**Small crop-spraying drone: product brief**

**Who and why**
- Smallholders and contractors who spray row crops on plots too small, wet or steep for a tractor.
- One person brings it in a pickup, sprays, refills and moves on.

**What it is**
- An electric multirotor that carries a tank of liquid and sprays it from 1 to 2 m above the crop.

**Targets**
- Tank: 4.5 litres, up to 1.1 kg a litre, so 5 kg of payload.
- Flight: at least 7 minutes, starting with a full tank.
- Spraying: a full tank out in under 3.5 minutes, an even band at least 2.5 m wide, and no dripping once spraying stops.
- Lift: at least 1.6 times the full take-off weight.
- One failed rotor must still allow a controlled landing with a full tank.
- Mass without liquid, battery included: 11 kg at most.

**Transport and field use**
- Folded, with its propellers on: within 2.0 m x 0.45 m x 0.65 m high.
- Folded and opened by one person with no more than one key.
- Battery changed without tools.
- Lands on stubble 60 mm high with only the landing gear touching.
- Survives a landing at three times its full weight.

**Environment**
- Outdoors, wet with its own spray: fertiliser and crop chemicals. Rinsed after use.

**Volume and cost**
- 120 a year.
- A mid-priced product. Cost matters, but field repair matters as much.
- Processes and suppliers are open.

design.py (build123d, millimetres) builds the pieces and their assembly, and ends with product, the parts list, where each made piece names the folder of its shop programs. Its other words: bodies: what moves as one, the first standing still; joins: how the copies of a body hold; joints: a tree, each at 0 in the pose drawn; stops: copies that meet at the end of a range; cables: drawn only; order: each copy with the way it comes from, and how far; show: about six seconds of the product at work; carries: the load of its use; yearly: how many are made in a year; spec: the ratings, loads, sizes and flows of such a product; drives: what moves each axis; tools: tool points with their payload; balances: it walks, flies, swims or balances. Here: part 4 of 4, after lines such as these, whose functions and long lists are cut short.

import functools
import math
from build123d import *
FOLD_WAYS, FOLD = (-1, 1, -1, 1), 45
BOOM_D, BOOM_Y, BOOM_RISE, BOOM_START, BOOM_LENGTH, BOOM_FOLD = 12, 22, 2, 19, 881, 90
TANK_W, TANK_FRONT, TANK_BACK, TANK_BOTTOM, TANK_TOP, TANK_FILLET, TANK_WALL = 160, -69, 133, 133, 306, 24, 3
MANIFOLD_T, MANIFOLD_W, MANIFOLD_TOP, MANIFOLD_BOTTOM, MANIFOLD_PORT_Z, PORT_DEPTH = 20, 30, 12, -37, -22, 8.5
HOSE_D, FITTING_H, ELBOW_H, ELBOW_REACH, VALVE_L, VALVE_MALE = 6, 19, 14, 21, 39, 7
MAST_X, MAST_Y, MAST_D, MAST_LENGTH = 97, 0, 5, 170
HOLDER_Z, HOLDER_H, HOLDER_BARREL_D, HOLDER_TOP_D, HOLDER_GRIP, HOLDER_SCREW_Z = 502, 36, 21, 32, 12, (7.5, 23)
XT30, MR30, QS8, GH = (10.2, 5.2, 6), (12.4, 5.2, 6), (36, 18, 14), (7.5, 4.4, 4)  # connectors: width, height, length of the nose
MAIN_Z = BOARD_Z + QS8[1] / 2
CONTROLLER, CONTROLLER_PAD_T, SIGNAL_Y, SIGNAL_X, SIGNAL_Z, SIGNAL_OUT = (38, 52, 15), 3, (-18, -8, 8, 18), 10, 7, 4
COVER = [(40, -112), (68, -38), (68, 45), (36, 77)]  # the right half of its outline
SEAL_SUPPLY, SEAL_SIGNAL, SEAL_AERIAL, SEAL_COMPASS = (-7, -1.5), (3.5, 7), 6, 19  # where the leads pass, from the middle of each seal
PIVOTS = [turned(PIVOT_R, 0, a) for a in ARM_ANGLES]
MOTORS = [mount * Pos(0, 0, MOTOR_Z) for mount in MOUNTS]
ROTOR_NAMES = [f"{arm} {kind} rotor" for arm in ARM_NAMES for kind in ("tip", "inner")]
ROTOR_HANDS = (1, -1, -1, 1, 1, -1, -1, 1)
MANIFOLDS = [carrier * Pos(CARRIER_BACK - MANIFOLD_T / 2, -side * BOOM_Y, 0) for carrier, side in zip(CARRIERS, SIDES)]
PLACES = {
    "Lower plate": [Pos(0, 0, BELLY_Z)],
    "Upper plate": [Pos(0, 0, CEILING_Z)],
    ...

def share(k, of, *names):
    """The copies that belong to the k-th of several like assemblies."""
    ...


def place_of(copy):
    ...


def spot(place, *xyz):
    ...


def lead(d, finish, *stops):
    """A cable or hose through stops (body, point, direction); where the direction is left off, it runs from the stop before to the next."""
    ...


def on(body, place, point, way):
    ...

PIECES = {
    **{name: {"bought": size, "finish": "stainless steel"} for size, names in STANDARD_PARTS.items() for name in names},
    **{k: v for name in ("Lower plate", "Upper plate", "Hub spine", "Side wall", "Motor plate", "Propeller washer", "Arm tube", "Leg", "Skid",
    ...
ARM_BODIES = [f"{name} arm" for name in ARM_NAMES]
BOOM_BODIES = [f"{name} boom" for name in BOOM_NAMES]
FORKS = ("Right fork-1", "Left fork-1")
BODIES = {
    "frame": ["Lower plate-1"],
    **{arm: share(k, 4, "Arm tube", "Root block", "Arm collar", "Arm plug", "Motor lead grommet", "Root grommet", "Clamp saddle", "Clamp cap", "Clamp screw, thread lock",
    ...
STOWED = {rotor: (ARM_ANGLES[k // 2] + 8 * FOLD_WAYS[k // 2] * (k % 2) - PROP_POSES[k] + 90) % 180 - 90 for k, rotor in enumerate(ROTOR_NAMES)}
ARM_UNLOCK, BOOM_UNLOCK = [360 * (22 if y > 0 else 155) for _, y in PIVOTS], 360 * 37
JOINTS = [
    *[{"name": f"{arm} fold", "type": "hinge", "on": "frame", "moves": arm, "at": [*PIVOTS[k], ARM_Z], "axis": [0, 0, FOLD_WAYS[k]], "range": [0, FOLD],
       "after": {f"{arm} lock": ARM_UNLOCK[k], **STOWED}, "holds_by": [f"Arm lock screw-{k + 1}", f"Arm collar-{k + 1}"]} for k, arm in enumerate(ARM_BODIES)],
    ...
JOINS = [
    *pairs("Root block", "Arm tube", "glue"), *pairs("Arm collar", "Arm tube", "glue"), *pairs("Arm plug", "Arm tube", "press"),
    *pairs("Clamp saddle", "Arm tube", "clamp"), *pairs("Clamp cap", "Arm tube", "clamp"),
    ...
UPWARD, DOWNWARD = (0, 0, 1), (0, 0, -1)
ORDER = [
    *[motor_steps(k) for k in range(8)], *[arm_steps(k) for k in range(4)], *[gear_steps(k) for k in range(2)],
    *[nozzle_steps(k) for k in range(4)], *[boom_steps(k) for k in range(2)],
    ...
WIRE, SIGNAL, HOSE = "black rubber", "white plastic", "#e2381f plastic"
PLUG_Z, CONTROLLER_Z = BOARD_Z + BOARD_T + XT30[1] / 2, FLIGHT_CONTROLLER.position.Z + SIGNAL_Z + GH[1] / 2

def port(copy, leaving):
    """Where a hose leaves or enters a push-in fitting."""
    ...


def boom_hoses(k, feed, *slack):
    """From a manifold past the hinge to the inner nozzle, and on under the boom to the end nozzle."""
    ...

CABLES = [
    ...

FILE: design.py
    lead(3, WIRE, ("frame", (MAST_X, MAST_Y + 20, HOLDER_Z + HOLDER_H), DOWNWARD), ("frame", (MAST_X, MAST_Y + 5, 485), DOWNWARD), ("frame", (MAST_X - 5, MAST_Y, 462), (0, -0.4, -1)),
         ("frame", (MAST_X - 7, MAST_Y - 12, 428), DOWNWARD), ("frame", (MAST_X - 8, 20, 388), (0, 1, -0.3)), ("frame", (MAST_X - 9, 66, 378), (0, 1, 0)),
         ("frame", (72, 90, 374), (-1, 0, 0)), ("frame", (29, 90, MAIN_Z + 1), (-1, 0, 0)), ("frame", (SEAL_COMPASS, COVER[-1][1] + 3, MAIN_Z), (0, -1, 0)),
         ("frame", (SEAL_COMPASS, COVER[-1][1] - 5, MAIN_Z), (0, -1, 0)), ("frame", (SIGNAL_X, 52, CONTROLLER_Z + 3), (0, -1, 0)),
         on("frame", PLACES["Signal plug"][10], (SIGNAL_OUT, 0, GH[1] / 2), (-1, 0, 0))),
    lead(HOSE_D, HOSE, port("Hose elbow-1", True), ("frame", (-3, -58, 116), (-0.1, -1, 0.15)), ("frame", (-14, -83, 150), (-0.5, -0.1, 1)), ("frame", (-42, -90, 215), (-0.15, 0, 1)),
         port("Hose elbow-2", False)),
    lead(HOSE_D, HOSE, port("Hose fitting-6", True), ("frame", (78, -80, 299), (0.6, 1, 0)), ("frame", (96, -53, 272), (0.2, 0.1, -1)), port("Hose elbow-3", False)),
    lead(HOSE_D, HOSE, port("Hose fitting-2", True), ("frame", (85, -38, 129), (-1, -0.2, -0.1)), ("frame", (0, -44, 127), (-1, 0, 0)), ("frame", (-64, -46, 126), (-1, -0.1, 0.2)),
         ("frame", (-93, -57, 158), (-0.4, -0.6, 1)), ("frame", (-105, -77, 181), (-0.4, -0.1, 1)), port("Hose fitting-3", False)),
    lead(HOSE_D, HOSE, port("Hose fitting-5", True), ("frame", (-133, -24, 72), (-0.3, -0.1, -1))),
    *boom_hoses(0, "Hose fitting-1", ("frame", (128, 36, 186), (1, 0, -0.1)), ("frame", (168, 10, 194), (1, -0.5, 0.6)), ("right boom", (222, 6, 234), (1, 0, 0.1)), ("right boom", (295, 12, 212), (1, 0.1, -0.3))),
    *boom_hoses(1, "Hose fitting-4", ("frame", (-126, 36, 176), (-0.8, 0, -0.7)), ("left boom", (-205, 26, 148), (-1, 0, 0)), ("left boom", (-290, 22, 182), (-1, 0, 0.5))),
]

SPIN = 1800
FOLDS = {**{f"{arm} fold": FOLD for arm in ARM_BODIES}, **{f"{boom} fold": BOOM_FOLD for boom in BOOM_BODIES}}
LOCKS = {**{f"{arm} lock": out for arm, out in zip(ARM_BODIES, ARM_UNLOCK)}, **{f"{boom} lock": BOOM_UNLOCK for boom in BOOM_BODIES}}

product = {
    "name": "Crop spraying drone, eight rotors on four folding arms",
    "yearly": 120,
    "pieces": PIECES,
    "bodies": BODIES,
    "joins": JOINS,
    "joints": JOINTS,
    "stops": [*[{"joint": f"{arm} fold", "at": at, "between": [f"{piece}-{k + 1}", stop]} for k, arm in enumerate(ARM_BODIES)
                for at, piece, stop in ((0, "Arm collar", f"Arm seat-{k + 1}"), (FOLD, "Arm tube", "Arm cradle-1" if PIVOTS[k][1] > 0 else "Arm cradle-2"))],
              *[{"joint": f"{boom} fold", "at": at, "between": [f"Boom knuckle-{k + 1}", FORKS[k]]} for k, boom in enumerate(BOOM_BODIES) for at in (0, BOOM_FOLD)]],
    "drives": [*[{"joint": rotor, "by": share(k, 8, "Motor stator", "Motor bell"), "rated": 0.42, "peak": 0.68, "speed": 8100 * 6} for k, rotor in enumerate(ROTOR_NAMES)],
               {"joint": "pump shaft", "by": ["Pump body-1", "Pump rotor-1"], "rated": 0.12, "peak": 0.2, "speed": 3000 * 6}],
    # The payload is a full tank of liquid fertiliser, 1.1 kg a litre
    "tools": [{"on": "Tank-1", "at": [0, (TANK_FRONT + TANK_BACK) / 2, (TANK_TOP + TANK_BOTTOM) / 2], "payload_kg": 5}],
    "carries": [{"on": ["Tank-1"], "newtons": 50}],
    "balances": True,
    "cables": CABLES,
    "order": ORDER,
    "show": [{"move": {**{rotor: hand * SPIN + STOWED[rotor] for rotor, hand in zip(ROTOR_NAMES, ROTOR_HANDS)}, "pump shaft": SPIN}, "seconds": 3, "steady": True},
             {"move": LOCKS, "seconds": 0.5}, {"move": FOLDS, "seconds": 1.3},
             {"move": dict.fromkeys(FOLDS, 0), "seconds": 1.3}, {"move": dict.fromkeys(LOCKS, 0), "seconds": 0.5}],
    "spec": {
        "grams": 9000,
        "volts": 44.4, "watts": 2400, "run_hours": 0.14, "use": "outdoor, wet", "rpm": 6000,
        # The spray runs from the tank by hoses through pump, manifolds and anti-drip valves to the tips, 1.6 l/min at 3 bar; only the drain is listed
        "flows": [{"of": "water", "bar": 3.5, "in": spot(MANIFOLDS[1], 0, 0, MANIFOLD_BOTTOM + PORT_DEPTH), "out": spot(place_of("Hose fitting-5"), 0, 0, FITTING_H - 2),
                   "open": {"drain valve": 90}, "shut": {"drain valve": 0}, "bore": 4}],
        "loads": [{"on": f"Motor base-{k + 1}", "newtons": 35, "way": [0, 0, 1], "at": spot(motor, 0, 0, 0)} for k, motor in enumerate(MOTORS[:2])],
    },
}
